**Hand-over note: rubber extruder for tyre repair**

I spent the day with a chain of truck-tyre repair shops. Before curing, they fill ground-out damage with raw rubber, cut and pressed in by hand. They want a handheld, mains-powered extruder that warms the rubber and lays it into the damage as a soft ribbon. Expect 1,000 a year.

**The work**
- The rubber comes as 8 mm cord, some compounds soft and some stiff. A large fill takes 1 kg and should be done in 4 minutes, so 15 kg/h.
- The ribbon may be up to 15 mm wide. The outlet must reach 40 mm deep through a 30 mm opening.
- They work at 80 C and want to set anything from 70 to 100 C. The rubber must stay warm between strokes, and the heat must cut out by itself if its control fails.
- The operator uses both hands, sets the flow with a finger and pushes with up to 200 N per hand.

**Limits**
- Mass: at most 6.5 kg without the cord.
- It lies flat in a trolley drawer, 700 x 320 x 110 mm inside, with the cord hung outside.
- Supply: 230 V earthed sockets with 1,300 W to spare.
- Apart from the outlet end, nothing that a hand can touch may pass 65 C.

**Rough use**
- Someone will start it with cold rubber inside. That may stop it, but mustn't wreck it.
- Leftover rubber cures in the tool. The shops must be able to clean it out with hand tools, without touching any wiring.
- People drag tools by the cord; allow for tugs of 100 N.
- The shops are dry indoors, 5 to 35 C, with rubber dust.

It has to pass EN 62841-1 for handheld tools, and no finger may reach moving parts through the feed opening.

## Design

**What a kilogram in four minutes means**

At a density of 1.15, 15 kg/h is 3.6 cm3/s, so the 8 mm cord runs in at 72 mm/s. Warming it from 5 to 80 C takes 4.17 g/s x 1.9 J/gK x 75 K = 594 W. I size the head for 100 bar of rubber pressure. Each hand adds 200 N; the program loads the side handle with 250 N, for margin.

**Moving the rubber**

1. **A screw, not a ram.** A ram holding 1 kg (870 cm3) in a 60 mm bore needs 308 mm of cylinder and as much again for its rod. With nozzle and drive that outgrows the 700 mm drawer, and 100 bar on that bore is 28 kN. A screw takes cord without reloading.

2. **Screw of 16 mm, lead 26 mm.** The channel is 4 mm deep at the feed and 2.2 mm at the tip, a depth ratio of 1.8:1 that compresses the rubber. Drag moves about 1.0 cm3 a turn (½ x π² x 16² x 2.2 x 0.41, less a tenth for the land). Thrust is 10 MPa x 201 mm2 = 2.0 kN; a 20 mm screw would bring 3.1 kN.

3. **Two gear stages, 54.2:1.** A 900 W universal motor gives 0.35 N m at 15,000 rpm, so the screw gets 277 rpm and about 18 N m after losses. That is 277 x 60 x 1.0 cm3 = 16.6 l/h, or 19 kg/h before leakage. One stage from the motor's 8-tooth, module 0.6 pinion would need a 434-tooth wheel, 260 mm across. I use 64/8 and 61/9. A 700 W motor would be 10 mm shorter, but gives only 14 N m; stiff rubber asks up to 18 N m and would slow it to 12 to 15 kg/h. At 18 N m the 9-tooth pinion carries 18 N m / 27.45 mm = 660 N, which bends its 6.75 mm root with about 270 MPa. Case-hardened 16MnCr5 stands roughly 500 MPa in rotating bending, less what the notches take.

4. **A straight way in for the cord.** The feed bore is 9 mm, too small for a 12 mm test finger. It slants 21 degrees and runs straight to the screw. The 13 mm port is shifted 1 mm to the side where the flight runs in, so the cord is drawn in there.

**Surviving a cold start**

5. **A soft 3 mm pin drives the coupling.** Its two sections shear at 7.07 mm2 x 14 mm x 350 MPa = 35 N m. The screw's 7.8 mm root then sees about 375 MPa in shear, below the roughly 460 MPa at which tempered nitriding steel yields. ISO 2338 lets pins range from 125 to 245 HV, though, and above about 430 MPa in shear the screw yields first, so the pin's hardness must be capped.

6. **Thrust stays in the head.** The screw's shoulder presses on a sleeve in a 51102 thrust bearing. The clamp neck and three M5 screws return the 2 kN to the barrel, 0.67 kN each. The screw's tang has 1 mm of end clearance in the coupling, so the gears get torque only.

**Hot rubber, cool hands**

7. **Aluminium barrel, steel liner.** An all-steel barrel would weigh almost three times as much and spread the heat worse. The nitrided liner takes the wear and is shrunk in, 0.06 mm tight. Between head and feed zone the barrel narrows to a 1.5 mm wall, which slows heat towards the feed and lets the leads out.

8. **Two 200 W cartridge heaters.** With up to 18 N m x 29 rad/s = 520 W of shear heat they cover the 594 W; soft rubber has to bring 194 W of its own, which isn't shown. A 30 to 120 C capillary thermostat switches them directly, backed by a 152 C fuse. They branch off ahead of the trigger's contacts, so heat stays on between strokes.

9. **A cover that floats.** A 3 mm felt wraps the head. The sheet steel cover stands on four glass-epoxy spacers, 1.8 mm clear of the barrel's rear.

**Reaching in and cleaning out**

10. **Slim nozzle.** Its slot is 13 x 3 mm. For 50 mm nothing is wider than the hexagon, 24.2 mm over corners.

11. **The screw comes out forwards.** No part of it is wider than the bore. With cap and tip plug off, an M5 bolt draws it out.

**Two hands and a flat drawer**

12. **Both handles in one plane.** Pistol grip and side handle point the same way, and the controls stay lower than the 93 mm round body. A side handle standing up beside the controls would make the tool about 270 mm high, against 110 mm.

13. **Head clamped on the drive.** The neck grips a 53 mm collar, so head and drive are built apart. With 5 kN in the pinch bolt a free band would hold about 2π x 5 kN x 0.2 x 26.5 mm = 166 N m; this one is only partly cut free, so I count on half. Side handle and shearing pin together ask for 31 + 35 = 66 N m.

14. **Earths and cord.** Drive, barrel and junction box are bonded, and each earth ring has its own screw. A clamp in the grip holds the cord, and the earth core is the longest, so it lets go last.

**Making 1,000 a year**

- *Barrel, liner, screw, cap, nozzle, neck, coupling:* turned and milled. The screw is nitrided and ground, the liner nitrided and honed, so both carry stock for it.
- *Cover, boxes, floor:* 1.2 mm steel, laser cut, rolled or folded; cover and boxes are welded. Holes keep clear of bends.
- *Gear case, bearing housing:* A356, gravity die cast with drafted walls and 1.2 mm of stock on the joint faces.
- *Gears and cluster shaft:* 16MnCr5, hobbed and case-hardened; the shaft has necks for the hob's run-out.
- *Motor housing, rear cover, grip, side handle, dial, bezel:* injection-moulded nylon, with TPE moulded over the grips.
- *Bought:* motor, trigger switch, thermostat, heaters, fuse, rocker, lamp, bearings, plug and cord.

**Order of assembly**

1. Put the spindle with its bearings into the gear case and fit the bore circlip. Slide in cluster and output gear together, then the shaft circlip.
2. Screw the motor to the bearing housing, add 50 ml of grease and close the case.
3. Fit the earth rings, motor housing and rear cover. Lay switch and cord in the right grip half, clamp the cord and close the grip. Pin on the coupling.
4. Weld handle post, control box and feed tube to the cover, and the junction box to the control box. Coat them and fit the controls.
5. Shrink in the liner and press in the bush. Lead the thermostat's bulb through the cover and out of its front end, insert it with heaters and fuse, and wrap the felt.
6. Slide on the cover from behind, connect the leads, then fit thrust bearing and neck.
7. Clamp the head to the drive, connect the link cable and close the floor.
8. Fit screw, cap, nozzle, side handle and plug. Test earth, insulation, temperature and output.

**Check against the brief**

- *15 kg/h:* to be tested with soft and with stiff rubber (19 kg/h before leakage). Stiff rubber asks up to 18 N m by my estimate, and the motor gives just that at 277 rpm: 0.35 N m x 54.2, less 4% for losses. The pinion's notches must be worked out before release; the gears' life belongs in the test with stiff rubber.
- *Ribbon:* to be tested; the slot is 13 mm wide, but rubber swells as it leaves. If that takes the ribbon past 15 mm, the slot must be narrowed.
- *Reach:* met, 50 mm at 24.2 mm, where 40 mm through 30 mm is asked.
- *70 to 100 C:* open. The thermostat's range covers it; rubber temperature to be tested. Stiff rubber that starts at 35 C may pass the set value by shear alone: up to 520 W, where 15 kg/h needs 360 W to reach 80 C. The thermostat can't undo that, so a deeper screw channel, which shears less, must be worked out.
- *Warm between strokes, automatic cut-out:* met by the circuit.
- *Flow set by finger:* met by the variable-speed trigger. There is no valve, so some rubber may follow after release.
- *200 N per hand:* to be tested. If the clamped faces give no help, the side handle's M10 stud sees about 280 MPa (200 N x 75 mm on its 8.16 mm root), and the nylon under its head about 42 MPa (200 N x 70 mm on a ring of 16 by 10.2 mm). That 4 mm floor must be worked out for fatigue and creep, and thickened if it falls short. Also to watch are the four M4 cover screws, which pass the hand's 31 N m on to the barrel at about 0.3 kN each.
- *6.5 kg:* met, 5.9 kg without cord.
- *Drawer:* met, 610 x 267 x 93 mm in 700 x 320 x 110 mm.
- *1,300 W:* to be tested. At the rated load motor and heaters take 900 + 400 = 1,300 W, which leaves nothing over, and the 18 N m behind it is an estimate. Stiffer or cold rubber slows the motor, which then draws more; it needs a current limit, which isn't in the model yet.
- *65 C:* to be tested; I estimate 55 C on the cover with the head at 120 C, still to be worked out for a 35 C shop. Cap and nozzle are bare and hot; the buyer must say whether the cap counts as outlet end. The clamp neck touches the barrel without insulation, so it needs measuring too. Above 65 C the neck needs a guard, and so does the cap if it doesn't count; none is drawn.
- *Cold start:* to be tested, once the pin's hardness is capped. A sheared pin must be punched out through the slot in the drive's nose.
- *Cleaning:* no wiring is touched; drawing the screw out of cured rubber is to be tested.
- *Feed opening:* met, 9 mm against the 12 mm test finger.
- *Cord tug, rubber dust, EN 62841-1:* to be tested.

Trade-offs: new heaters or fuses need new crimped splices, the brushes are reached only with the motor housing off, and removing the head means disconnecting the link cable.

design.py (build123d, millimetres) builds the pieces and their assembly, and ends with product, the parts list, where each made piece names the folder of its shop programs. Its other words: bodies: what moves as one, the first standing still; joins: how the copies of a body hold; joints: a tree, each at 0 in the pose drawn; couples: gears, screws, belts and cables; order: each copy with the way it comes from, and how far; show: about six seconds of the product at work; stands: false if it is held, hung or bolted down; yearly: how many are made in a year; spec: the ratings, loads, sizes and flows of such a product; harnesses: wires and cables with their ends, holds and runs, cut to length; fills: oil, gas, sand, potting or vacuum in a vessel, not drawn. Part 1 of 3:

FILE: design.py
"""Handheld rubber repair extruder: a geared 230 V drive turns a screw in a heated barrel."""
from functools import cache
from math import acos, asin, cos, degrees, pi, radians, sin, tan

from build123d import *

# The tool lies on its side. Stations run along x from the nozzle's tip; round pieces are built along their own z.
H = 46.5  # screw axis above the floor
X_CAP, X_BARREL, X_SCREW, X_NECK, X_COUPLING, X_CASE = 50, 63, 72, 258, 276, 287
X_JOINT, X_MOTOR, X_HOUSING, X_REAR, X_END = 396, 420, 440, 553, 610
X_BOX, X_JUNCTION, X_JUNCTION_END, X_FEED, X_GRIP = 115, 254, 333, 204, 390
PITCH = {3: 0.5, 4: 0.7, 5: 0.8, 10: 1.5}
CLEAR = {3: 3.4, 4: 4.5, 5: 5.5, 6: 6.6}

# Nozzle and front cap
NOZZLE_M, NOZZLE_PITCH, NOZZLE_L, NOZZLE_BORE, HEX_AF = 16, 1.5, 70, 8, 21  # thread M16 x 1.5
SPOUT_L, SPOUT_D, FLARE_L, TIP_D, TIP_T, WEDGE = 36, 14, 30, 17, 6, 9
SLIT_W, SLIT_L, SLIT_DEEP = 3, 13, 14
CAP_D, CAP_T, CAP_BOSS_D, CAP_EDGE = 52, 6, 20, 3.5
CAP_L, CAP_SPIGOT_D, CAP_SPIGOT_L = X_BARREL - X_CAP, 19.9, 7  # the spigot centres the cap, shields its sealing face and lengthens the nozzle's thread
CAP_BOLT_R, CAP_BOLTS = 17.5, (30, 120, 210, 300)

# Barrel, liner and screw
BARREL_BORE, BARREL_L, FLANGE_D, FLANGE_L, HEAD_D, HEAD_Z, HEAD_L, WAIST_D, WAIST_END, REAR_D = 20, 198, 44, 12, 42, 15, 84, 23, 122, 46
BORE, LINER_Z, LINER_L, SHRINK = 16, CAP_SPIGOT_L + 0.2, 158, 0.06  # H7/x6: the liner goes from dry ice into the barrel at 180 C, and is still tight at 120 C
POCKET_R, HEATER_D, HEATER_L, HEATERS, LEAD_HOLE, POCKET_PLAY = 15.5, 8, 80, (165, 345), 7.2, 0.5
FUSE_D, FUSE_AT, FUSE_HOLE = 7.5, 272, 7.1  # pocket for the thermal fuse
LEAD_BUSH_D, LEAD_BUSH_L = 6.5, 5  # heaters and fuse end in ceramic bushes, which keep their leads off the barrel's edges
BULB_D, BULB_AT, BULB_POCKET, BULB_SLIT = 6, 238, 6.8, 3  # the thermostat's bulb lies in heat-conducting paste
FLAT_AT, FLAT_R, EARTH_Z, BARREL_EARTH_THREAD = 210, 19, 140, 6  # the leads lie on this flat while the cover slides on; it seats the earth screw
BLANKET_T, SPACER_D, SPACER_L, SPACER_R, SPACER_PLAY = 3, 8, 4, 20.5, 0.2
FEED_AT, FEED_PORT, FEED_NIP = 111, 13, 1  # the port is in line with the feed tube, widened to the side where the flight runs in
BUSH_L, THRUST_BORE, THRUST_D, THRUST_H, THRUST_SEAT = 20, 15, 28, 9, 28.5  # thrust ball bearing 51102
SEAT_DEEP, NECK_BOLT_R, NECK_BOLTS, BOLT_THREAD, COVER_THREAD, COVER_DRILL = 9.5, 18.5, (30, 150, 270), 12, 7.6, 8.7
BUSH_Z = BARREL_L - SEAT_DEEP - BUSH_L
WEEP_D, WEEP = 4, (315, (LINER_Z + LINER_L + BUSH_Z) / 2)  # rubber that creeps back leaves here, ahead of the bush
FLIGHT_D, LEAD, LAND, FLANK, FLIGHT_L, ROOT_TIP, ROOT_FEED = BORE - 0.09, 26, 2, 15, 142, 11.5, 7.8  # left hand; the root tapers all the way, for a compression of 1.8:1
PULLER_THREAD = 8  # the rubber presses the screw back on its thrust sleeve; with the tip's plug out, an M5 bolt draws it out forward
SHANK_D, SHANK_Z, SHANK_PLAY, SCREW_L, TANG, TANG_L = 12, 180, 0.03, 216, 7.6, 13  # the tang's play in its slot takes up misalignment
THRUST_FLANGE_D, THRUST_FLANGE_T = 27, 5
X_THRUST = X_SCREW + SHANK_Z + THRUST_FLANGE_T

# Clamp neck and coupling
NECK_D, NECK_L, NECK_LIP, NECK_WALL, NECK_HOLE, NECK_NOTCH = 58, 49, 3, 12, 16, 8
GREASE_Z, GREASE_WAY, GREASE_THREAD = 7.5, 17, 7
COLLAR, COLLAR_L, COLLAR_PLAY, COLLAR_LEAD = 53, 20, 0.1, 1.5  # plain drill collar, 53 mm, with a lead-in on it and in the neck
NECK_SLIT, RELIEF_Z, RELIEF_DEEP = 4, 30, 10
LUG_T, LUG_H, LUG_OUT, LUG_EDGE, LUG_ROOT, PINCH_R = 12, 15, 38.5, 3, 3, 33  # long lugs leave the band in plain tension; the bolt takes 6 N m
LUG_Z = NECK_L - LUG_T / 2
COUPLING_D, COUPLING_L, SLOT, SLOT_L, SPINDLE_D, SPINDLE_PLAY, COUPLING_DEEP = 22, 49, 8, 13, 14, 0.04, 26
SHEAR_D, X_SHEAR = 3, 315  # a soft pin drives the coupling, and shears at about 35 N m if the rubber is cold

# Sheet metal
T, BEND_R, CORNER_GAP = 1.2, 1.2, 0.2  # the boxes' corners keep a gap for the weld
COVER_R, COVER_FROM, COVER_TO, SEAM_AT, SEAM_GAP = 26, 0.5, 194.5, 93, 0.6  # the seam is welded; the cover ends short of cap and neck
COVER_SCREWS = [(80, 5), (80, 185), (270, 135), (270, 175)]  # angle and station
WINDOW, TRIM_W, TRIM_T = (88, 118, 200, 240), 2.5, 0.8  # for leads and capillary tube: from and to along the cover, from and to round it; its edge trim
LIP, EAR = 6.5, 13  # the boxes' return flange and its ears for the floor's nuts
BOX_Y, BOX_EDGE, BOX_WALL_END, FLOOR_Z = -71, -7.8, -12, T - COVER_R
JUNCTION_Y, JUNCTION_EDGE, JUNCTION_TOP, NOSE_GAP_R = -55.5, -19.2, 24.5, 30.2
INNER_T = 0.8  # the junction box's wall toward the neck
DIAL_AT = (145, -44.5)
LAMP_AT, ROCKER_AT, GROMMET_AT, LINK_AT = (193, -59), (226, -58.5), (-42, -4), (-46, 3)
EARTHS, STAT_SPAN, ROCKER_CUT, LAMP_HOLE = [(267, -45), (267, -26.8)], 28, (28, 10.5), 10.2  # the inner wall keeps the second earth screw's square nut from turning
BLOCK_AT, BLOCK, BLOCK_PITCH, BLOCK_ENTRY = (288, -40), (18, 17, 13), 10, 7  # the terminal block on a flush stud
ENTRY_D, ENTRY_DEEP, RING_T, TOOTHED_T = 4.5, 3, 0.8, 0.4  # screw terminals lie sunk in their bodies; a ring terminal and its washer
FLOOR_SCREWS = [(135, BOX_Y + 7.5), (235, BOX_Y + 7.5), (321, JUNCTION_Y + 7.5)]  # their ears leave the way to the terminals free
CLINCH_HOLE = 4.2  # for their M3 clinch nuts
LABELS, LABEL_T = {"Lamp label": (197, -43, 23, 10), "Switch label": (227, -43, 18, 10)}, 0.2
FEED_BORE, FEED_D, FEED_TOP_D, FEED_H, FEED_DROP = 9, 25, 13, 17, 6
FEED_Y = (COVER_R + FEED_H) / tan(radians(FEED_AT))  # the bore slants from the middle of the mouth straight to the screw
POST_D, POST_Y, POST_L, POST_THREAD = 16, -24.5, 55.5, 25
P_CLIP_D, P_CLIP_W, P_CLIP_T, P_CLIP_REACH = 6, 10, 1.2, 11  # one P-clip holds the control box's leads, one the link cable
POST_FLAT, POST_FLAT_Z, POST_SCREW_Z = 7, (4, 24), 9.5  # the leads' clip sits on a flat under the post
DIAL_D, DIAL_H, DIAL_Z, DIAL_TICKS, DIAL_TURN, BEZEL_D, BEZEL_H, BEZEL_T = 40, 14, 30, (7, 19), 270, 53, 4.5, 2
STAT_SHAFT, STAT_FLAT, STAT_SHAFT_L, STAT_L, STAT_W, STAT_DEEP = 6, 4.6, 16, 44, 36, 30  # the thermostat
TAB_L, STAT_TABS, STAT_TAB_Z, ROCKER_TABS, ROCKER_DEEP, LAMP_DEEP = 8, (-7, 7), -22, (10, 0), 17, 16  # 6.3 x 0.8 push-on tabs to IEC 61210, in and out
TUBE_D, TUBE_BEND, TUBE_SOCKET, TUBE_COIL, TUBE_TURNS, TUBE_COIL_AT = 1.5, 5, 6, 17, 4, (141, DIAL_AT[1])  # its capillary tube
DIAL_HUB, DIAL_HUB_Z, DIAL_GRIP, DIAL_SLIT, DIAL_RING_L = 9, 3, 0.05, 1, 4  # a spring clip closes the split hub on the spindle

# Side handle
HANDLE_Y, HANDLE_L, GUARD_D, GUARD_Z, SLEEVE_FROM, SLEEVE_TO = -85, 140, 70, 4, 22, 119
HANDLE_D, SLEEVE_D, HANDLE_END_D, HANDLE_FLOOR = 27, 34, 36, 4

# Gearing, 54.2 to 1: module, teeth, profile shift and, on the pinions, the radius of the shortened tips
MOTOR_GEAR, CLUSTER_GEAR, CLUSTER_PINION, OUTPUT_GEAR = (0.6, 8, 0.55, 3.2), (0.6, 64, -0.55), (0.9, 9, 0.5, 5.2), (0.9, 61, -0.5)
BACKLASH, TIGHT, TIGHT_608, SLIP, PRESS, LEAD_IN = 0.05, 0.011, 0.008, 0.01, 0.02, 0.5  # inner rings are tight (k5 to m5), outer rings slide in (H7)
CLUSTER_Y = -(CLUSTER_PINION[1] + OUTPUT_GEAR[1]) * OUTPUT_GEAR[0] / 2
MOTOR_Y = CLUSTER_Y + (MOTOR_GEAR[1] + CLUSTER_GEAR[1]) * MOTOR_GEAR[0] / 2
B6003, B608 = (17, 22.8, 35, 10), (8, 12.5, 22, 7)  # bore, inner ring, outside, width
X_SPINDLE, X_FRONT_BEARING, X_REAR_BEARING, X_FLOOR, X_WALL = 305, 340, 358, 373, 411
X_SHOULDER, X_BORE_CLIP, X_OUTPUT = X_COUPLING + COUPLING_L, X_REAR_BEARING + B6003[3], 377
OUTPUT_W, OUTPUT_SEAT, CLIP_GROOVE, CLIP_W, CLUSTER_W, CLUSTER_SEAT = 17, 15, 14.3, 1.1, 9, 9
WEB_HOLE, WEB_HOLE_R, WEB_HOLES = 10, 17, range(30, 360, 60)  # they lighten the output gear, and straddle its keyway
PINION_NECK, RUN_OUT = 6.7, 7  # the hob runs out in a neck on each side of the pinion
X_WHEEL, X_CLIP, X_CLUSTER = X_WALL - 1 - CLUSTER_W, X_OUTPUT + OUTPUT_W, X_OUTPUT - RUN_OUT - 1 - B608[3]
OUTPUT_KEY, CLUSTER_KEY, KEY_PLAY = (5, 14, 3, 2.3), (3, 8, 1.8, 1.4), 0.05  # DIN 6885: width, length, depth in shaft, in hub; hub keyways D10
X_OUTPUT_KEY, X_CLUSTER_KEY = X_OUTPUT + OUTPUT_W / 2, X_WHEEL + CLUSTER_W / 2
CLUSTER_SEAT_DEEP = B608[3] + 0.3  # end float, so that closing the case doesn't load the cluster's bearings

# Drive castings
DRAFT, STOCK, BODY_R, ROOM_R = 1.5, 1.2, 46.5, 42.5
CASE_L, BELL_Z, NOSE_SLOT = X_JOINT - X_CASE, 71, (17, 50, 6)
CASE_BOLT_R, CASE_BOLT_AT, CASE_BOLT_Z, DOWEL_R, TIE_R, TIE_L = 41.5, 38, 83, 40.5, 37, 138
CASE_BOLTS = (CASE_BOLT_AT, 180 - CASE_BOLT_AT, 180 + CASE_BOLT_AT, -CASE_BOLT_AT)
MID_L, WALL_Z, MOTOR_Z, AIR_GAP, SKIRT_R, SPIGOT_L = X_HOUSING - X_JOINT, X_WALL - X_JOINT, X_MOTOR - X_JOINT, 5, 39.5, 2.5
FOOT_W, FOOT_Y, CHEEK_Y, CHEEK_IN, CHEEK_OUT = 60, -66, -83.5, 8, 16.5
SOCKET_Z, SOCKET_FACE, GRIP_BOLTS, GRIP_BOLT_Y = 16, 44.5, (402, 432), -78
CASE_THREAD, TIE_THREAD, EARTH_THREAD, SOCKET_THREAD, SOCKET_DEEP, SOCKET_D, SPOT_D = 11, 10, 7, 8, 10.5, 18, 16  # depths of threads
DOWEL_D, DOWEL_L, DOWEL_DEEP, CASE_RIB, BORE_GROOVE, RING_RELIEF = 4, 12, 7, 5, (37, 1.6), 16
DRIVE_EARTHS = [(-61, -4), (-61, 4)]  # an earth screw each for cord and link, inside the grip
MOTOR_HOLES, MOTOR_SPIGOT, MOTOR_SEAT = (14, 56), 16, (36, 66, 6)  # the motor's four M4 holes, its spigot and the pad that it sits on

# Mouldings
WALL, HOUSING_R, HOUSING_L, HOUSING_DRAFT, STEP_L = 2.5, 45.5, X_REAR - X_HOUSING, 0.5, 3
HOUSING_END_R = HOUSING_R - HOUSING_L * tan(radians(HOUSING_DRAFT))
PLATE_AT, PLATE, PLATE_DEEP = (-4, 52), (22, 62, 2), 0.6  # recess for the rating plate
SHROUD_D, SHROUD_Z, FAN_EYE = 64, 102.5, 40  # the end wall is dished to 1.5 from the fan: air comes in at the rear vents and leaves at the front slots
REAR_L, REAR_EDGE, REAR_DRAFT, REAR_SCREW_R, REAR_BOSS_L, VENTS, VENT_PITCH, VENT_W = X_END - X_REAR, 8, 2, 25, 16, 5, 9.5, 4
# grip sections: y, front, back, half thickness, corner radius
SADDLE = [(-54, 1, 101, 30, 3), (-76, 1, 96, 30, 3), (-88, 0, 83, 22, 8), (-98, -1, 58, 17.5, 13)]
GRIP = [SADDLE[-1], (-110, -1.5, 53, 17, 14), (-122, -1.5, 51.5, 17, 14), (-134, -1.5, 52, 17, 14), (-146, 1, 53, 17, 14), (-158, 10, 54.5, 16.5, 14), (-170, 14, 56, 16.5, 14),
        (-182, 16, 57.5, 16.5, 14), (-194, 18, 59, 16.5, 14), (-206, 19, 60.5, 16.5, 14), (-218, 14.5, 62.5, 17.5, 14), (-230, 9, 64.5, 19, 15)]
GRIP_PLAN = [(-10, -229.5), (110, -224), (110, -56.2), (X_HOUSING - X_GRIP + 0.3, -56.2), (X_HOUSING - X_GRIP + 0.3, FOOT_Y - 0.4), (-10, FOOT_Y - 0.4)]
PADS = {"front": [(-9, -208), (31, -208), (27, -152), (-9, -152)], "back": [(48, -204), (75, -204), (75, -102), (39, -102)]}
DIMPLES = [(x + 0.7 * k, -164 - 8 * k) for x in (19, 24) for k in range(5)]
GRIP_WALL, PAD_T, GRIP_SEAT, GRIP_SCREWS = 3.5, 1.5, 20.5, [(35, -162), (40, -208)]
SWITCH_AT, SWITCH, TRIGGER_H, TRIGGER_W, TRIGGER_TRAVEL, LOCK_AT = (6, -119), (26, 46, 18), 44, 16, 6.5, (9.5, -3.5)
SPEED_WHEEL_Y, SPEED_WHEEL_D = -4, 14
CORD_D, CORD_Y, CLAMP_SPAN, CLAMP_Z, SQUEEZE, LINK_D, LINK_Y = 7.5, -73, 16, 3, 0.8, 6.8, -76
CLAMP_X, LINK_CLIP = 72, (19, -77)  # the cord's clamp and the link cable's clip
RIB_SPAN, GUIDE_X, GUIDE_Z, GUIDE_W = 38, 43.5, 3.5, 6.5  # the wires reach the switch through a slot in its upper rib
MAINS_ENTRIES, MOTOR_ENTRIES, ENTRY_PITCH = (3, -4), (-10, 3), 6.5  # two pairs of screw terminals on the switch's back
GUARD = Location((96, -76.5), -10)
COIL_AT, COIL_SIZE, COIL_ANGLE, HANK_R = Location((718, -169, 13), (0, 0, -40)), (76, 66), 1860, 9
UP = (Align.CENTER, Align.CENTER, Align.MIN)
CUT = Mode.SUBTRACT


def polar(r, angle, x=0):
    return x + r * cos(radians(angle)), r * sin(radians(angle))


def rod(d, z0, z1, at=((0, 0),), mode=Mode.ADD, draft=0):
    """Cylinders from z0 to z1 in the part being built; with draft they narrow from z0 on."""
    with Locations(*[Location((x, y, z0), (180 * (z1 < z0), 0, 0)) for x, y in at]):
        if draft:
            Cone(d / 2, d / 2 - abs(z1 - z0) * tan(radians(draft)), abs(z1 - z0), align=UP, mode=mode)
        else:
            Cylinder(d / 2, abs(z1 - z0), align=UP, mode=mode)


def block(x0, x1, y0, y1, z0, z1, mode=Mode.ADD):
    with Locations(((x0 + x1) / 2, (y0 + y1) / 2, (z0 + z1) / 2)):
        Box(abs(x1 - x0), abs(y1 - y0), abs(z1 - z0), mode=mode)


def outline_of(profile):
    """The half section through (diameter, z) corners; a third size rounds its corner."""
    with BuildSketch() as half:
        Polygon(*[(d / 2, z) for d, z, *_ in profile], align=None)
        for d, z, r in (corner for corner in profile if len(corner) > 2):
            fillet(half.vertices().sort_by_distance((d / 2, z))[0], r)
    return half.sketch


def turned(profile):
    with BuildPart() as body:
        with BuildSketch(Plane.XZ):
            add(outline_of(profile))
        revolve()
    return body.part


def drilled(d, depth, tap=0, tapped=0):
    """A blind hole from the origin along z, with the drill's point, and its thread at the major diameter."""
    mouth = [(tap, 0), (tap, tapped), (d, tapped)] if tap else [(d, 0)]
    return turned([(0, 0), *mouth, (d, depth), (0, depth + 0.3 * d)])


def tapped(m, depth):
    return drilled(m - PITCH[m], depth + 3 * PITCH[m], m, depth)


def radial(r, angle, z, x=0):
    """A place at radius r, its z pointing in at the axis."""
    return Plane((*polar(r, angle, x), z), x_dir=(0, 0, 1), z_dir=(*polar(-1, angle), 0))


def sector(r0, r1, z0, z1, start, end):
    """Part of a tube between two angles."""
    with BuildPart() as part:
        with BuildSketch(Plane.XZ.rotated((0, 0, start))):
            Polygon((r0, z0), (r1, z0), (r1, z1), (r0, z1), align=None)
        revolve(revolution_arc=end - start)
    return part.part


def bearing_seat(d, z0, z1, at=((0, 0),)):
    """An H7 bore with a lead-in at z0."""
    rod(d + SLIP, z0, z1, at, CUT)
    rod(d + SLIP + 2 * LEAD_IN, z0, z0 + (LEAD_IN if z1 > z0 else -LEAD_IN), at, CUT, 45)


def teeth(module, count, shift, tip=None):
    """The outline of a 20 degree involute gear, with a tooth on +x."""
    pitch, angle = module * count / 2, radians(20)
    base, root, tip = pitch * cos(angle), pitch + module * (shift - 1.25), tip or pitch + module * (1 + shift)
    thick, start = (module * (pi / 2 + 2 * shift * tan(angle)) - BACKLASH) / (2 * pitch), max(base, root)
    flank = [polar(r, degrees(thick + tan(angle) - angle - tan(acos(base / r)) + acos(base / r))) for r in (start + (tip - start) * k / 4 for k in range(5))]
    with BuildSketch() as tooth:
        with BuildLine():
            Spline(*flank)
            Polyline((flank[0][0] * 0.8, 0), (flank[0][0] * 0.8, flank[0][1] * 0.8), flank[0])
            Line(flank[-1], (flank[-1][0], 0))
            mirror(about=Plane.XZ)
        make_face()
    with BuildSketch() as gear:
        Circle(root)
        with PolarLocations(0, count):
            add(tooth.sketch)
    return gear.sketch


# ---------------------------------------------------------------- extruder head
NOZZLE_SPOUT = [(TIP_D, 0), (SPOUT_D, FLARE_L), (SPOUT_D, SPOUT_L), (HEX_AF - 0.5, SPOUT_L), (HEX_AF + 3.5, SPOUT_L + 1.2)]
NOZZLE_STUD = [(HEX_AF + 3.5, X_CAP - 1.2), (HEX_AF - 0.5, X_CAP), (13.6, X_CAP), (13.6, X_CAP + 3), (NOZZLE_M, X_CAP + 3), (NOZZLE_M, NOZZLE_L - 1), (NOZZLE_M - 2, NOZZLE_L)]


def make_nozzle():
    with BuildPart() as nozzle:
        with BuildSketch():
            RegularPolygon(HEX_AF / 2, 6, major_radius=False)
        extrude(amount=NOZZLE_L)
        add(turned([(0, 0), *NOZZLE_SPOUT, *NOZZLE_STUD, (0, NOZZLE_L)]), mode=Mode.INTERSECT)
        for side in (0, 180):
            with Locations(Rot(0, 0, side) * Location((TIP_T / 2, 0, 0), (0, WEDGE, 0))):
                block(0, 10, -12, 12, -2, FLARE_L, CUT)
        with Locations(Location((0, 0, NOZZLE_L), (180, 0, 0))):
            add(drilled(NOZZLE_BORE, NOZZLE_L - SLIT_DEEP + 1), mode=CUT)
        with BuildSketch():
            SlotOverall(SLIT_L, SLIT_W, rotation=90)
        extrude(amount=SLIT_DEEP, mode=CUT)
    return nozzle.part


CAP = [(CAP_BOSS_D - 1, 0), (CAP_BOSS_D, 0.5), (CAP_BOSS_D, CAP_L - CAP_T), (CAP_D, CAP_L - CAP_T, CAP_EDGE), (CAP_D, CAP_L)]
CAP_SPIGOT = [(CAP_SPIGOT_D, CAP_L), (CAP_SPIGOT_D, CAP_L + CAP_SPIGOT_L - 0.5), (CAP_SPIGOT_D - 1, CAP_L + CAP_SPIGOT_L)]


def make_front_cap():
    with BuildPart() as cap:
        add(turned([(NOZZLE_M, 0), *CAP, *CAP_SPIGOT, (NOZZLE_M, CAP_L + CAP_SPIGOT_L)]))
        rod(CLEAR[5], 0, CAP_L, [polar(CAP_BOLT_R, a) for a in CAP_BOLTS], CUT)
    return cap.part


BARREL_FRONT = [(FLANGE_D - 1, 0), (FLANGE_D, 0.5), (FLANGE_D, FLANGE_L), (HEAD_D, HEAD_Z), (HEAD_D, HEAD_L)]
BARREL_REAR = [(REAR_D, WAIST_END), (REAR_D, BARREL_L - 0.5), (REAR_D - 1, BARREL_L)]
BARREL_SEAT = [(THRUST_SEAT, BARREL_L), (THRUST_SEAT, BARREL_L - SEAT_DEEP), (BARREL_BORE + 1, BARREL_L - SEAT_DEEP), (BARREL_BORE, BARREL_L - SEAT_DEEP - 1)]
POCKETS, POCKET_L = [*[(a, HEATER_D, LEAD_HOLE) for a in HEATERS], (FUSE_AT, FUSE_D, FUSE_HOLE)], HEATER_L + 2 * POCKET_PLAY


def feed_port(r, x):
    """The port's mouth at radius r, in a piece that starts at station x."""
    return radial(r, FEED_AT, X_FEED - x).shift_origin(Vector(*polar(r, FEED_AT), X_FEED - x) + Vector(polar(FEED_NIP, FEED_AT - 90)))


def make_barrel():
    """The waist lets the leads out and keeps the feed zone cooler than the head."""
    with BuildPart() as barrel:
        add(turned([(BARREL_BORE, 0), *BARREL_FRONT, (WAIST_D, HEAD_L), (WAIST_D, WAIST_END), *BARREL_REAR, *BARREL_SEAT]))
        for angle, d, lead_hole in POCKETS:
            rod(d, 0, POCKET_L, [polar(POCKET_R, angle)], CUT)
            rod(lead_hole, 0, HEAD_L, [polar(POCKET_R, angle)], CUT)
        with Locations(polar(POCKET_R, BULB_AT)):
            add(drilled(BULB_POCKET, POCKET_L), mode=CUT)
        with Locations(Rot(0, 0, BULB_AT)):  # the bulb goes in tail first, its tube riding in this slit
            block(POCKET_R - 1, FLANGE_D, -BULB_SLIT / 2, BULB_SLIT / 2, 0, HEAD_L, CUT)
        with Locations(Rot(0, 0, FLAT_AT)):
            block(FLAT_R, REAR_D, -REAR_D, REAR_D, WAIST_END, BARREL_L, CUT)
        with Locations(*[polar(CAP_BOLT_R, a) for a in CAP_BOLTS], *[Location((*polar(NECK_BOLT_R, a), BARREL_L), (180, 0, 0)) for a in NECK_BOLTS]):
            add(tapped(5, BOLT_THREAD), mode=CUT)
        with Locations(*[radial(SPACER_R, *place) for place in COVER_SCREWS]):
            rod(SPACER_D + SPACER_PLAY, 0, -SPACER_L, mode=CUT)
            add(drilled(4 - PITCH[4], COVER_DRILL, 4, COVER_THREAD), mode=CUT)
        with Locations(radial(FLAT_R, FLAT_AT, EARTH_Z)):
            add(tapped(3, BARREL_EARTH_THREAD), mode=CUT)
        for d, place in (FEED_PORT, feed_port(REAR_D / 2, X_BARREL)), (WEEP_D, radial(REAR_D / 2, *WEEP)):
            with Locations(place):
                rod(d, 0, REAR_D / 2, mode=CUT)
    return barrel.part


LINER_D = BARREL_BORE + SHRINK
LINER = [(LINER_D, 0), (LINER_D, LINER_L - 2), (LINER_D - 1, LINER_L)]


def make_liner():
    """The screw runs in this, nitrided and honed."""
    with BuildPart() as liner:
        add(turned([(BORE + 1, 0), *LINER, (BORE, LINER_L), (BORE, 1)]))
        with Locations(feed_port(LINER_D / 2, X_BARREL + LINER_Z)):
            rod(FEED_PORT, 0, LINER_D / 2, mode=CUT)
    return liner.part


SHANK = SHANK_D - SHANK_PLAY
CHANNEL_END = FLIGHT_L + (FLIGHT_D - ROOT_FEED) / 2 * tan(radians(FLANK))
SCREW_SHANK = [(FLIGHT_D, SHANK_Z - 1), (FLIGHT_D - 0.6, SHANK_Z), (SHANK, SHANK_Z), (SHANK, SCREW_L - 1.5), (SHANK - 3, SCREW_L)]


def make_extruder_screw():
    """No part of it is wider than the bore. The channel ends just behind the port, and the plain land behind that seals."""
    with BuildPart() as turn:
        with BuildSketch(Plane.XZ), Locations(Location((BORE / 2, 0), 90)):
            Trapezoid(LEAD - LAND, (BORE - ROOT_FEED) / 2 + 0.5, 90 - FLANK, align=(Align.CENTER, Align.MIN))
        sweep(path=Edge.make_helix(LEAD, LEAD, BORE / 2, lefthand=True), is_frenet=True)
    with BuildPart() as screw:
        rod(FLIGHT_D, 0, CHANNEL_END)
        with Locations(*[(0, 0, z) for z in range(-LEAD, FLIGHT_L + LEAD // 2, LEAD)]):
            add(turn.part, mode=CUT)
        add(turned([(0, 0), (ROOT_TIP, 0), (ROOT_FEED, FLIGHT_L), (FLIGHT_D, CHANNEL_END), *SCREW_SHANK, (0, SCREW_L)]))
        add(tapped(5, PULLER_THREAD), mode=CUT)
        for side in (-1, 1):
            block(side * TANG / 2, side * BORE, -BORE, BORE, SCREW_L - TANG_L, SCREW_L, CUT)
    return screw.part


THRUST_SLEEVE_L = THRUST_FLANGE_T + THRUST_H - 1
THRUST_SLEEVE = [(THRUST_FLANGE_D, 0), (THRUST_FLANGE_D, THRUST_FLANGE_T), (THRUST_BORE + TIGHT, THRUST_FLANGE_T), (THRUST_BORE + TIGHT, THRUST_SLEEVE_L - 0.5), (THRUST_BORE - 1, THRUST_SLEEVE_L)]
THRUST_SLEEVE_MOUTH = [(SHANK_D + 2 * LEAD_IN, 0), (SHANK_D, LEAD_IN)]


def make_thrust_sleeve():
    """The screw's shoulder bears on it; it stays in the thrust bearing when the screw is drawn."""
    return turned([*THRUST_SLEEVE_MOUTH[::-1], *THRUST_SLEEVE, (SHANK_D, THRUST_SLEEVE_L)])


NECK_FRONT = [(REAR_D + 0.05, 0), (REAR_D + 0.05, NECK_LIP), (THRUST_SEAT, NECK_LIP), (THRUST_SEAT, X_THRUST + THRUST_H - X_NECK), (NECK_HOLE, X_THRUST + THRUST_H - X_NECK)]
NECK_OUTSIDE = [(NECK_D - 1, 0), (NECK_D, 0.5), (NECK_D, NECK_L - LUG_T)]
NECK_BORE = [(COLLAR + 2 * COLLAR_LEAD * tan(radians(20)), NECK_L), (COLLAR, NECK_L - COLLAR_LEAD), (COLLAR, NECK_WALL)]


def lug_outline():
    with BuildSketch() as outline:
        Circle(NECK_D / 2)
        Rectangle(LUG_OUT, 2 * LUG_H, align=(Align.MIN, Align.CENTER))
        fillet(outline.vertices().group_by(Axis.X)[-1], LUG_EDGE)
        fillet(outline.vertices().filter_by_position(Axis.X, 0, NECK_D / 2), LUG_ROOT)
    return outline.sketch


def make_clamp_neck():
    """Rear cap and pinch band in one: it seats the thrust bearing and grips the drive's collar."""
    with BuildPart() as neck:
        add(turned([*NECK_OUTSIDE, (NECK_HOLE, NECK_L - LUG_T), *NECK_FRONT[::-1]]))
        with BuildSketch(Plane.XY.offset(NECK_L)):
            add(lug_outline())
        extrude(amount=-LUG_T)
        add(turned([(0, NECK_L), *NECK_BORE, (0, NECK_WALL)]), mode=CUT)
        rod(CLEAR[5], 0, NECK_WALL, [polar(NECK_BOLT_R, a) for a in NECK_BOLTS], CUT)
        with Locations(radial(NECK_D / 2, 90, GREASE_Z)):
            add(drilled(4 - PITCH[4], GREASE_WAY, 4, GREASE_THREAD), mode=CUT)  # grease way to the thrust bearing
        block(-NECK_NOTCH / 2, NECK_NOTCH / 2, 0, NECK_D, 0, NECK_LIP, CUT)  # to prise the neck off the barrel
        with Locations(Plane.XZ):
            rod(CLEAR[6], -LUG_H, LUG_H, [(PINCH_R, LUG_Z)], CUT)
        block(0, NECK_D, -NECK_SLIT / 2, NECK_SLIT / 2, RELIEF_Z, NECK_L, CUT)
        block(NECK_D / 2 - RELIEF_DEEP, NECK_D, -NECK_D, NECK_D, RELIEF_Z - NECK_SLIT, RELIEF_Z, CUT)  # lets the band flex
    return neck.part


COUPLING = [(COUPLING_D - 1, 0), (COUPLING_D, 0.5), (COUPLING_D, COUPLING_L - 0.5), (COUPLING_D - 1, COUPLING_L)]


def make_coupling():
    with BuildPart() as coupling:
        add(turned([(0, 0), *COUPLING, (0, COUPLING_L)]))
        with Locations(Location((0, 0, COUPLING_L), (180, 0, 0))):
            add(drilled(SPINDLE_D, COUPLING_DEEP), mode=CUT)
        with Locations(Plane.XZ):
            rod(SHEAR_D - PRESS, -COUPLING_D, COUPLING_D, [(0, X_SHEAR - X_COUPLING)], CUT)
        block(-SLOT / 2, SLOT / 2, -COUPLING_D, COUPLING_D, 0, SLOT_L, CUT)
    return coupling.part


# ---------------------------------------------------------------- cover and controls
COVER_HOLES = [(FEED_BORE + 2, FEED_AT, X_FEED - X_BARREL), (POST_D, 180, X_FEED - X_BARREL), (WEEP_D + 2, *WEEP), *[(CLEAR[4], *place) for place in COVER_SCREWS]]


def make_barrel_cover():
    with BuildPart() as cover:
        rod(2 * COVER_R, COVER_FROM, COVER_TO)
        rod(2 * (COVER_R - T), 0, COVER_TO, mode=CUT)
        with Locations(Rot(0, 0, SEAM_AT)):
            block(0, 2 * COVER_R, -SEAM_GAP / 2, SEAM_GAP / 2, 0, COVER_TO, CUT)
        for d, angle, z in COVER_HOLES:
            with Locations(radial(COVER_R, angle, z)):
                rod(d, 0, COVER_R / 2, mode=CUT)
        add(window(0, T), mode=CUT)
    return cover.part


def window(wider, thicker):
    """The cover's window, grown round its edge and through the sheet."""
    turn = degrees(wider / COVER_R)
    return sector(COVER_R - T - thicker, COVER_R + thicker, WINDOW[0] - wider, WINDOW[1] + wider, WINDOW[2] - turn, WINDOW[3] + turn)


def folded(plane, corners, length):
    """A strip of sheet bent through the corners of its middle line."""
    with BuildPart() as strip:
        with BuildSketch(plane):
            with BuildLine():
                FilletPolyline(*corners, radius=BEND_R + T / 2)
            trace(line_width=T)
        extrude(amount=length)
    return strip.part


def tray(length, near, edge, wall_end, top, round_r, front, nuts):
    """A top with a near wall, a return flange with ears for the floor's nuts, a rear wall and, if asked for, a front wall; the end walls hug the tube of round_r."""
    m, bend, joint = T / 2, BEND_R + T, T + CORNER_GAP
    ends = [(m, FLOOR_Z), (m, top - m)] if front else [(0, top - m)]
    with BuildPart() as box:
        add(folded(Plane.YZ.offset(bend * front), [(edge, top - m), (near + m, top - m), (near + m, FLOOR_Z + m), (near + LIP, FLOOR_Z + m)], length - bend - bend * front))
        for x, y in nuts:
            block(x - EAR / 2, x + EAR / 2, near + LIP, near + EAR, FLOOR_Z, FLOOR_Z + T)
        rod(CLINCH_HOLE, FLOOR_Z, FLOOR_Z + T, nuts, CUT)
        add(folded(Plane.XZ.offset(-wall_end), [*ends, (length - m, top - m), (length - m, FLOOR_Z)], wall_end - near - bend))
        block(joint * front, length - joint, near, near + T, FLOOR_Z + bend, top - bend - T / 2)  # the walls run on to close the corners
        for x in [length - T, 0][:1 + front]:
            block(x, x + T, near + joint, wall_end, FLOOR_Z, top - bend - T / 2)
            with BuildSketch(Plane.YZ.offset(x)):
                Circle(round_r)
                Rectangle(2 * round_r, 2 * (top - bend), mode=Mode.INTERSECT)
                with Locations((0, -top)):
                    Rectangle(2 * (round_r ** 2 - (top - bend) ** 2) ** 0.5, 2 * bend)
            extrude(amount=T, mode=CUT)
    return box.part


def make_control_box():
    length = X_JUNCTION - X_BOX
    with BuildPart() as box:
        add(tray(length, BOX_Y, BOX_EDGE, BOX_WALL_END, COVER_R, COVER_R + 0.2, True, [(x - X_BOX, y) for x, y in FLOOR_SCREWS[:2]]))
        with BuildSketch(Plane.XY.offset(COVER_R)):
            with Locations((-X_BOX, 0)):
                for d, place in [(10, DIAL_AT), (LAMP_HOLE, LAMP_AT), (FEED_D + 0.2, (X_FEED, FEED_Y))]:
                    with Locations(place):
                        Circle(d / 2)
                with Locations(DIAL_AT), GridLocations(STAT_SPAN, 0, 2, 1):
                    Circle(CLEAR[4] / 2)
                with Locations(ROCKER_AT):
                    Rectangle(*ROCKER_CUT)
        extrude(amount=-T, mode=CUT)
        with Locations(Plane.XZ):
            rod(POST_D + 0.4, -BOX_Y - T, -BOX_Y, [(X_FEED - X_BOX, 0)], CUT)
        with Locations(Plane.YZ):
            rod(14, length - T, length, [GROMMET_AT], CUT)
    return box.part


def make_junction_box():
    length = X_JUNCTION_END - X_JUNCTION
    with BuildPart() as box:
        add(tray(length, JUNCTION_Y, JUNCTION_EDGE, JUNCTION_EDGE - 2, JUNCTION_TOP, NOSE_GAP_R, False, [(x - X_JUNCTION, y) for x, y in FLOOR_SCREWS[2:]]))
        for d, places in (CLEAR[3], EARTHS), (3, [BLOCK_AT]):
            rod(d, JUNCTION_TOP - T, JUNCTION_TOP, [(x - X_JUNCTION, y) for x, y in places], CUT)
        with BuildSketch(Plane.YZ.offset(length)), Locations(LINK_AT):
            Circle(6)
            Rectangle(10.8, 12, mode=Mode.INTERSECT)
        extrude(amount=-T, mode=CUT)
    return box.part


INNER_R, INNER_L = NOSE_GAP_R + INNER_T, X_JUNCTION_END - X_JUNCTION - T - CORNER_GAP
INNER_FROM, INNER_TO = (180 - degrees(asin(z / INNER_R)) for z in (JUNCTION_TOP - T, FLOOR_Z))


def make_junction_wall():
    """Shuts the junction box toward the neck, from its top to the floor."""
    return sector(NOSE_GAP_R, INNER_R, 0, INNER_L, INNER_FROM, INNER_TO)


def make_box_floor():
    step, end = X_JUNCTION - X_BOX, X_JUNCTION_END - X_BOX
    with BuildPart() as floor:
        with BuildSketch() as outline:
            Polygon((0, BOX_Y), (step, BOX_Y), (step, JUNCTION_Y), (end, JUNCTION_Y), (end, JUNCTION_EDGE + 1.5), (step, JUNCTION_EDGE + 1.5), (step, BOX_EDGE - 0.4), (0, BOX_EDGE - 0.4), align=None)
            fillet(outline.vertices(), 1)
        extrude(amount=T)
        rod(CLEAR[3], 0, T, [(x - X_BOX, y) for x, y in FLOOR_SCREWS], CUT)
    return floor.part


FEED_TUBE = [(FEED_D, -FEED_DROP), (FEED_D, 1), (FEED_TOP_D, FEED_H)]
FEED_MOUTH = Plane((0, 0, FEED_H), z_dir=(0, *polar(-1, FEED_AT)))


def make_feed_tube():
    with BuildPart() as tube:
        add(turned([(0, -FEED_DROP), *FEED_TUBE, (0, FEED_H)]))
        with Locations(FEED_MOUTH):
            rod(FEED_BORE, -FEED_BORE, 2 * FEED_H, mode=CUT)
        with Locations(Plane.YZ):  # the foot sits on the cover
            rod(2 * COVER_R, -FEED_D, FEED_D, [(-FEED_Y, -COVER_R)], CUT)
    return tube.part


POST = [(POST_D, 0), (POST_D, POST_L - 0.5), (POST_D - 1, POST_L)]


def make_handle_post():
    with BuildPart() as post:
        add(turned([(10 - PITCH[10], 0), *POST, (10, POST_L), (10, POST_L - POST_THREAD), (10 - PITCH[10], POST_L - POST_THREAD)]))
        block(-POST_D, POST_D, -POST_D, -POST_FLAT, *POST_FLAT_Z, CUT)
        with Locations(Plane.XZ):
            rod(4, 0, POST_D, [(0, POST_SCREW_Z)], CUT)
    return post.part


def make_label(name):
    with BuildPart() as label:
        with BuildSketch():
            RectangleRounded(*LABELS[name][2:], 1)
        extrude(amount=LABEL_T)
    return label.part


def make_dial():
    with BuildPart() as dial:
        add(turned([(DIAL_D, 0), (DIAL_D - 1, DIAL_H - 2), (DIAL_D - 4, DIAL_H - 0.5), (DIAL_D - 12, DIAL_H), (0, DIAL_H), (0, DIAL_H - WALL), (DIAL_D - 6, DIAL_H - WALL - 0.5), (DIAL_D - 4, 0)]))
        rod(DIAL_HUB, DIAL_HUB_Z, DIAL_H - 1)
        with BuildSketch():
            Circle((STAT_SHAFT - DIAL_GRIP) / 2)
            with Locations((0, STAT_FLAT)):
                Rectangle(STAT_SHAFT, STAT_SHAFT, mode=CUT)
        extrude(amount=DIAL_H - 3, mode=CUT)
        block(-DIAL_HUB, DIAL_HUB, -DIAL_SLIT / 2, DIAL_SLIT / 2, 0, DIAL_H - 4, CUT)
        with BuildSketch(Plane.XY.offset(DIAL_H)):
            Circle(1.5)
            for count, size in zip(DIAL_TICKS, ((7, 1.2), (3.5, 0.7))):
                with PolarLocations(DIAL_D / 2 - 2.5, count, 100, DIAL_TURN, endpoint=True):
                    Rectangle(*size, align=(Align.MAX, Align.CENTER))
        extrude(amount=-0.8, mode=CUT)
    return dial.part


def make_bezel():
    with BuildPart() as bezel:
        add(turned([(10, 0), (DIAL_D + 6, 0), (DIAL_D + 6.4, 2.8), (BEZEL_D - 3.6, 2.8), (BEZEL_D - 3, 0), (BEZEL_D, 0), (BEZEL_D - 0.4, BEZEL_H, 2), (DIAL_D + 4, BEZEL_H), (DIAL_D + 3, BEZEL_T), (10, BEZEL_T)]))
        rod(CLEAR[4], 0, BEZEL_H, [(-STAT_SPAN / 2, 0), (STAT_SPAN / 2, 0)], CUT)
        with Locations(Rot(0, 0, 100)):
            block(DIAL_D / 2 + 1, BEZEL_D / 2, -0.6, 0.6, BEZEL_H - 0.6, BEZEL_H, CUT)  # the mark that the dial is read against
    return bezel.part


# ---------------------------------------------------------------- side handle
def swell(d_end, d_middle):
    """A barrel shape over the sleeve's length."""
    with BuildPart() as body:
        with BuildSketch(Plane.XZ):
            with BuildLine():
                ThreePointArc((d_end / 2, SLEEVE_FROM), (d_middle / 2, (SLEEVE_FROM + SLEEVE_TO) / 2), (d_end / 2, SLEEVE_TO))
                Polyline((d_end / 2, SLEEVE_TO), (0, SLEEVE_TO), (0, SLEEVE_FROM), (d_end / 2, SLEEVE_FROM))
            make_face()
        revolve()
    return body.part


def handle_core():
    """The hollow, with the seat for the stud's hexagon head."""
    with BuildPart() as core:
        add(turned([(0, 0), (10.2, 0), (10.4, HANDLE_FLOOR + 2.5), (19.4, HANDLE_FLOOR + 2.5), (21.4, HANDLE_L - 12), (HANDLE_END_D - 7, HANDLE_L - 3), (HANDLE_END_D - 6.5, HANDLE_L), (0, HANDLE_L)]))
        with BuildSketch(Plane.XY.offset(HANDLE_FLOOR)):
            RegularPolygon(8.05, 6, major_radius=False)
        extrude(amount=2.5)
    return core.part


def make_side_handle():
    with BuildPart() as handle:
        add(turned([(0, 0), (21, 0), (22, GUARD_Z - 0.3), (GUARD_D, GUARD_Z + 0.9), (GUARD_D, GUARD_Z + 2.8), (HANDLE_D + 1.5, GUARD_Z + 3.8), (HANDLE_D, GUARD_Z + 4.6), (HANDLE_D, SLEEVE_FROM), (0, SLEEVE_FROM)]))
        add(swell(HANDLE_D - 3, SLEEVE_D - 5.5))
        add(turned([(0, SLEEVE_TO), (HANDLE_D, SLEEVE_TO), (HANDLE_D, HANDLE_L - 11), (HANDLE_D + 2, HANDLE_L - 8), (HANDLE_END_D, HANDLE_L - 4), (HANDLE_END_D, HANDLE_L - 1), (HANDLE_END_D - 2, HANDLE_L), (0, HANDLE_L)]))
        add(handle_core(), mode=CUT)
    return handle.part


def make_handle_sleeve():
    with BuildPart() as sleeve:
        add(swell(HANDLE_D, SLEEVE_D))
        add(swell(HANDLE_D - 3, SLEEVE_D - 5.5), mode=CUT)
        for k in range(-4, 5):  # dimples for the hand
            with Locations((0, 0, (SLEEVE_FROM + SLEEVE_TO) / 2 + 9 * k)), PolarLocations(SLEEVE_D / 2 + 1.6 - (SLEEVE_D - HANDLE_D) / 2 * (18 * k / (SLEEVE_TO - SLEEVE_FROM)) ** 2, 6, 30):
                Sphere(2, mode=CUT)
    return sleeve.part


# ---------------------------------------------------------------- gearing
def keyseat(key, shaft_d, z):
    with BuildPart() as seat:
        with BuildSketch(Plane.YZ.offset(shaft_d / 2 - key[2])), Locations((0, z)):
            SlotOverall(key[1], key[0], rotation=90)
        extrude(amount=key[0])
    return seat.part


JOURNAL, NOSE, SPINDLE_COLLAR, SPINDLE_L = B6003[0] + TIGHT, SPINDLE_D - SPINDLE_PLAY, 21, X_CLIP + 3 - X_SPINDLE
SPINDLE_FRONT = [(d, x - X_SPINDLE) for d, x in [(NOSE - 2, X_SPINDLE), (NOSE, X_SPINDLE + 1), (NOSE, X_SHOULDER), (JOURNAL - 0.6, X_SHOULDER),
                 (JOURNAL, X_SHOULDER + 1), (JOURNAL, X_FRONT_BEARING + B6003[3]), (SPINDLE_COLLAR, X_FRONT_BEARING + B6003[3])]]
SPINDLE_REAR = [(d, x - X_SPINDLE) for d, x in [(SPINDLE_COLLAR, X_REAR_BEARING), (JOURNAL, X_REAR_BEARING), (JOURNAL, X_OUTPUT), (OUTPUT_SEAT - PRESS, X_OUTPUT),
                (OUTPUT_SEAT - PRESS, X_CLIP + 2.5), (OUTPUT_SEAT - 1, X_CLIP + 3)]]


def make_spindle():
    with BuildPart() as spindle:
        add(turned([(0, 0), *SPINDLE_FRONT, *SPINDLE_REAR, (0, SPINDLE_L)]))
        with Locations((0, 0, X_CLIP - X_SPINDLE)):
            add(make_ring(CLIP_GROOVE, SPINDLE_COLLAR, CLIP_W), mode=CUT)
        add(keyseat(OUTPUT_KEY, OUTPUT_SEAT, X_OUTPUT_KEY - X_SPINDLE), mode=CUT)
        with Locations(Plane.XZ):
            rod(SHEAR_D - PRESS, -SPINDLE_D, SPINDLE_D, [(0, X_SHEAR - X_SPINDLE)], CUT)
    return spindle.part


def wheel(gear, width, bore, key):
    with BuildPart() as body:
        with BuildSketch():
            add(teeth(*gear))
        extrude(amount=width)
        rod(bore, 0, width, mode=CUT)
        block(0, bore / 2 + key[3], -(key[0] + KEY_PLAY) / 2, (key[0] + KEY_PLAY) / 2, 0, width, CUT)
    return body.part


def make_output_gear():
    with BuildPart() as gear:
        add(wheel(OUTPUT_GEAR, OUTPUT_W, OUTPUT_SEAT, OUTPUT_KEY))
        rod(WEB_HOLE, 0, OUTPUT_W, [polar(WEB_HOLE_R, angle) for angle in WEB_HOLES], CUT)
    return gear.part


def make_cluster_wheel():
    return wheel(CLUSTER_GEAR, CLUSTER_W, CLUSTER_SEAT, CLUSTER_KEY)


CLUSTER_JOURNAL = B608[0] + TIGHT_608
CLUSTER_L, PINION_FROM, PINION_TO = X_WALL + B608[3] - X_CLUSTER, X_OUTPUT - X_CLUSTER, X_CLIP - X_CLUSTER


def cluster_end(end, way, pinion):
    """From one end of the cluster shaft to the pinion: chamfer, journal, seat or shoulder, neck."""
    seat, shoulder = CLUSTER_SEAT + PRESS, end + way * B608[3]
    return [(B608[0] - 1, end), (CLUSTER_JOURNAL, end + way / 2), (CLUSTER_JOURNAL, shoulder), (seat, shoulder), (seat, pinion - way * RUN_OUT), (PINION_NECK, pinion - way * RUN_OUT / 2), (PINION_NECK, pinion)]


CLUSTER_FRONT, CLUSTER_REAR = cluster_end(0, 1, PINION_FROM), cluster_end(CLUSTER_L, -1, PINION_TO)

def make_cluster_shaft():
    with BuildPart() as shaft:
        add(turned([(0, 0), *CLUSTER_FRONT, *CLUSTER_REAR[::-1], (0, CLUSTER_L)]))
        with BuildSketch(Plane.XY.offset(PINION_FROM)):
            add(teeth(*CLUSTER_PINION))
        extrude(amount=PINION_TO - PINION_FROM)
        add(keyseat(CLUSTER_KEY, CLUSTER_SEAT, X_CLUSTER_KEY - X_CLUSTER), mode=CUT)
    return shaft.part


# ---------------------------------------------------------------- drive castings
MOTOR_AXIS, CLUSTER_AXIS = [(MOTOR_Y, 0)], [(CLUSTER_Y, 0)]
BOLTS, DOWELS, TIES = [polar(CASE_BOLT_R, a, MOTOR_Y) for a in CASE_BOLTS], [(MOTOR_Y, s * DOWEL_R) for s in (-1, 1)], [(MOTOR_Y, s * TIE_R) for s in (-1, 1)]
MOTOR_SCREWS = [(MOTOR_Y + a * MOTOR_HOLES[0] / 2, b * MOTOR_HOLES[1] / 2) for a in (-1, 1) for b in (-1, 1)]
CHEEK_HOLES = [(GRIP_BOLT_Y, x - X_JOINT) for x in GRIP_BOLTS]
FLOOR, FRONT_SEAT, CLUSTER_Z, CLIP_Z, COLLAR_D = X_FLOOR - X_CASE, X_FRONT_BEARING - X_CASE, X_CLUSTER - X_CASE, X_BORE_CLIP - X_CASE, COLLAR - COLLAR_PLAY


def gear_room(depth, rib):
    """The room for the gears from the joint face along z, between the bosses of bolts and dowels."""
    with BuildPart() as room:
        rod(2 * ROOM_R, 0, depth, MOTOR_AXIS, draft=DRAFT)
        rod(10, 0, depth, BOLTS, CUT, -DRAFT)
        rod(2 * rib, 0, depth, DOWELS, CUT, -DRAFT)
        fillet(room.edges().filter_by(lambda edge: depth / 4 < edge.center().Z < 0.75 * depth and edge.geom_type != GeomType.LINE), 2)
        fillet(room.faces().sort_by(Axis.Z)[-1].edges(), 1.5)
    return room.part


@cache
def gear_case_casting():
    top = CASE_L + STOCK
    with BuildPart() as bell:
        add(turned([(0, BELL_Z), (2 * BODY_R - 14, BELL_Z), (2 * BODY_R - 2, BELL_Z + 13), (2 * BODY_R, top), (0, top)]))
        fillet(bell.edges().filter_by(GeomType.CIRCLE).sort_by(Axis.Z)[0], 5)
        fillet(bell.edges().filter_by(GeomType.CIRCLE).sort_by(Axis.Z)[-2], 20)
    with BuildPart() as casting:
        with Locations(*MOTOR_AXIS):
            add(bell.part)
        add(turned([(0, -STOCK), (COLLAR + 2.1, -STOCK), (COLLAR + 3.4, BELL_Z - 12), (COLLAR + 5.5, BELL_Z - 5), (COLLAR + 11, BELL_Z), (COLLAR + 14, BELL_Z + 12), (0, BELL_Z + 12)]))
        rod(10.2, CASE_BOLT_Z, BELL_Z - 14, BOLTS, CUT, -1)  # notches for the bolts' heads
        with Locations(Location((0, 0, top), (180, 0, 0))):
            add(gear_room(top - FLOOR, CASE_RIB), mode=CUT)
        rod(45, -STOCK, FRONT_SEAT - 4, mode=CUT, draft=DRAFT)  # room for the coupling
        rod(B6003[2] - 2, FLOOR, FRONT_SEAT, mode=CUT, draft=DRAFT)
        rod(29, FRONT_SEAT, FRONT_SEAT - 4, mode=CUT, draft=DRAFT)
    return casting.part


def make_gear_case():
    with BuildPart() as case:
        add(gear_case_casting())
        add(turned([(0, 0), (COLLAR_D - 2 * COLLAR_LEAD * tan(radians(30)), 0), (COLLAR_D, COLLAR_LEAD), (COLLAR_D, COLLAR_L), (200, COLLAR_L), (200, CASE_L), (0, CASE_L)]), mode=Mode.INTERSECT)
        bearing_seat(B6003[2], FLOOR, FRONT_SEAT)
        rod(BORE_GROOVE[0], CLIP_Z, CLIP_Z + BORE_GROOVE[1], mode=CUT)  # groove for a DIN 472 circlip
        bearing_seat(B608[2], FLOOR, CLUSTER_Z, CLUSTER_AXIS)
        rod(RING_RELIEF, FLOOR, CLUSTER_Z - 0.5, CLUSTER_AXIS, CUT)
        rod(CLEAR[5], CASE_BOLT_Z, CASE_L, BOLTS, CUT)
        with Locations(*[Location((x, y, CASE_L), (180, 0, 0)) for x, y in DOWELS]):
            add(drilled(DOWEL_D - PRESS, DOWEL_DEEP), mode=CUT)
        with BuildSketch(Plane.XZ), Locations((0, (NOSE_SLOT[0] + NOSE_SLOT[1]) / 2)):
            SlotOverall(NOSE_SLOT[1] - NOSE_SLOT[0], NOSE_SLOT[2], rotation=90)
        extrude(amount=-COLLAR, mode=CUT)
    return case.part


@cache
def bearing_housing_casting():
    top = MID_L + SPIGOT_L
    with BuildPart() as casting:
        rod(2 * BODY_R, -STOCK, top, MOTOR_AXIS, draft=DRAFT)
        with BuildSketch(Plane.XY.offset(-STOCK)) as foot:
            with Locations((FOOT_Y, 0)):
                Rectangle(40, FOOT_W + 1, align=(Align.MIN, Align.CENTER))
            with Locations(*[(CHEEK_Y, s * (CHEEK_IN + CHEEK_OUT) / 2) for s in (-1, 1)]):  # two cheeks carry the grip
                Rectangle(30, CHEEK_OUT - CHEEK_IN + 2, align=(Align.MIN, Align.CENTER))
            fillet(foot.vertices().filter_by_position(Axis.X, CHEEK_Y - 1, FOOT_Y + 1), 2)
        extrude(amount=top + STOCK, taper=1)
        with Locations((0, 0, -STOCK)):
            add(gear_room(WALL_Z + STOCK, 8.8), mode=CUT)
        with BuildSketch(Plane.XY.offset(top)) as skirt:
            with Locations(*MOTOR_AXIS):
                Circle(SKIRT_R)
            with Locations(*[(x, y * 38 / TIE_R) for x, y in TIES]):
                Circle(4.5, mode=CUT)
            fillet(skirt.vertices(), 2)
        extrude(amount=MOTOR_Z + STOCK - top, taper=DRAFT, mode=CUT)
        rod(12, top, 8, [(FOOT_Y + 10, y) for y in (-19, 19)], CUT, 2)  # the foot is cored out
        for side in (0, 180):  # the cooling air's way out
            with BuildSketch(Plane.XY.offset(top)), Locations(Location((MOTOR_Y, 0), side)), Locations((0, 20)):
                Rectangle(60, 40, align=(Align.CENTER, Align.MIN))
            extrude(amount=-AIR_GAP - SPIGOT_L, taper=3, mode=CUT)
    return casting.part
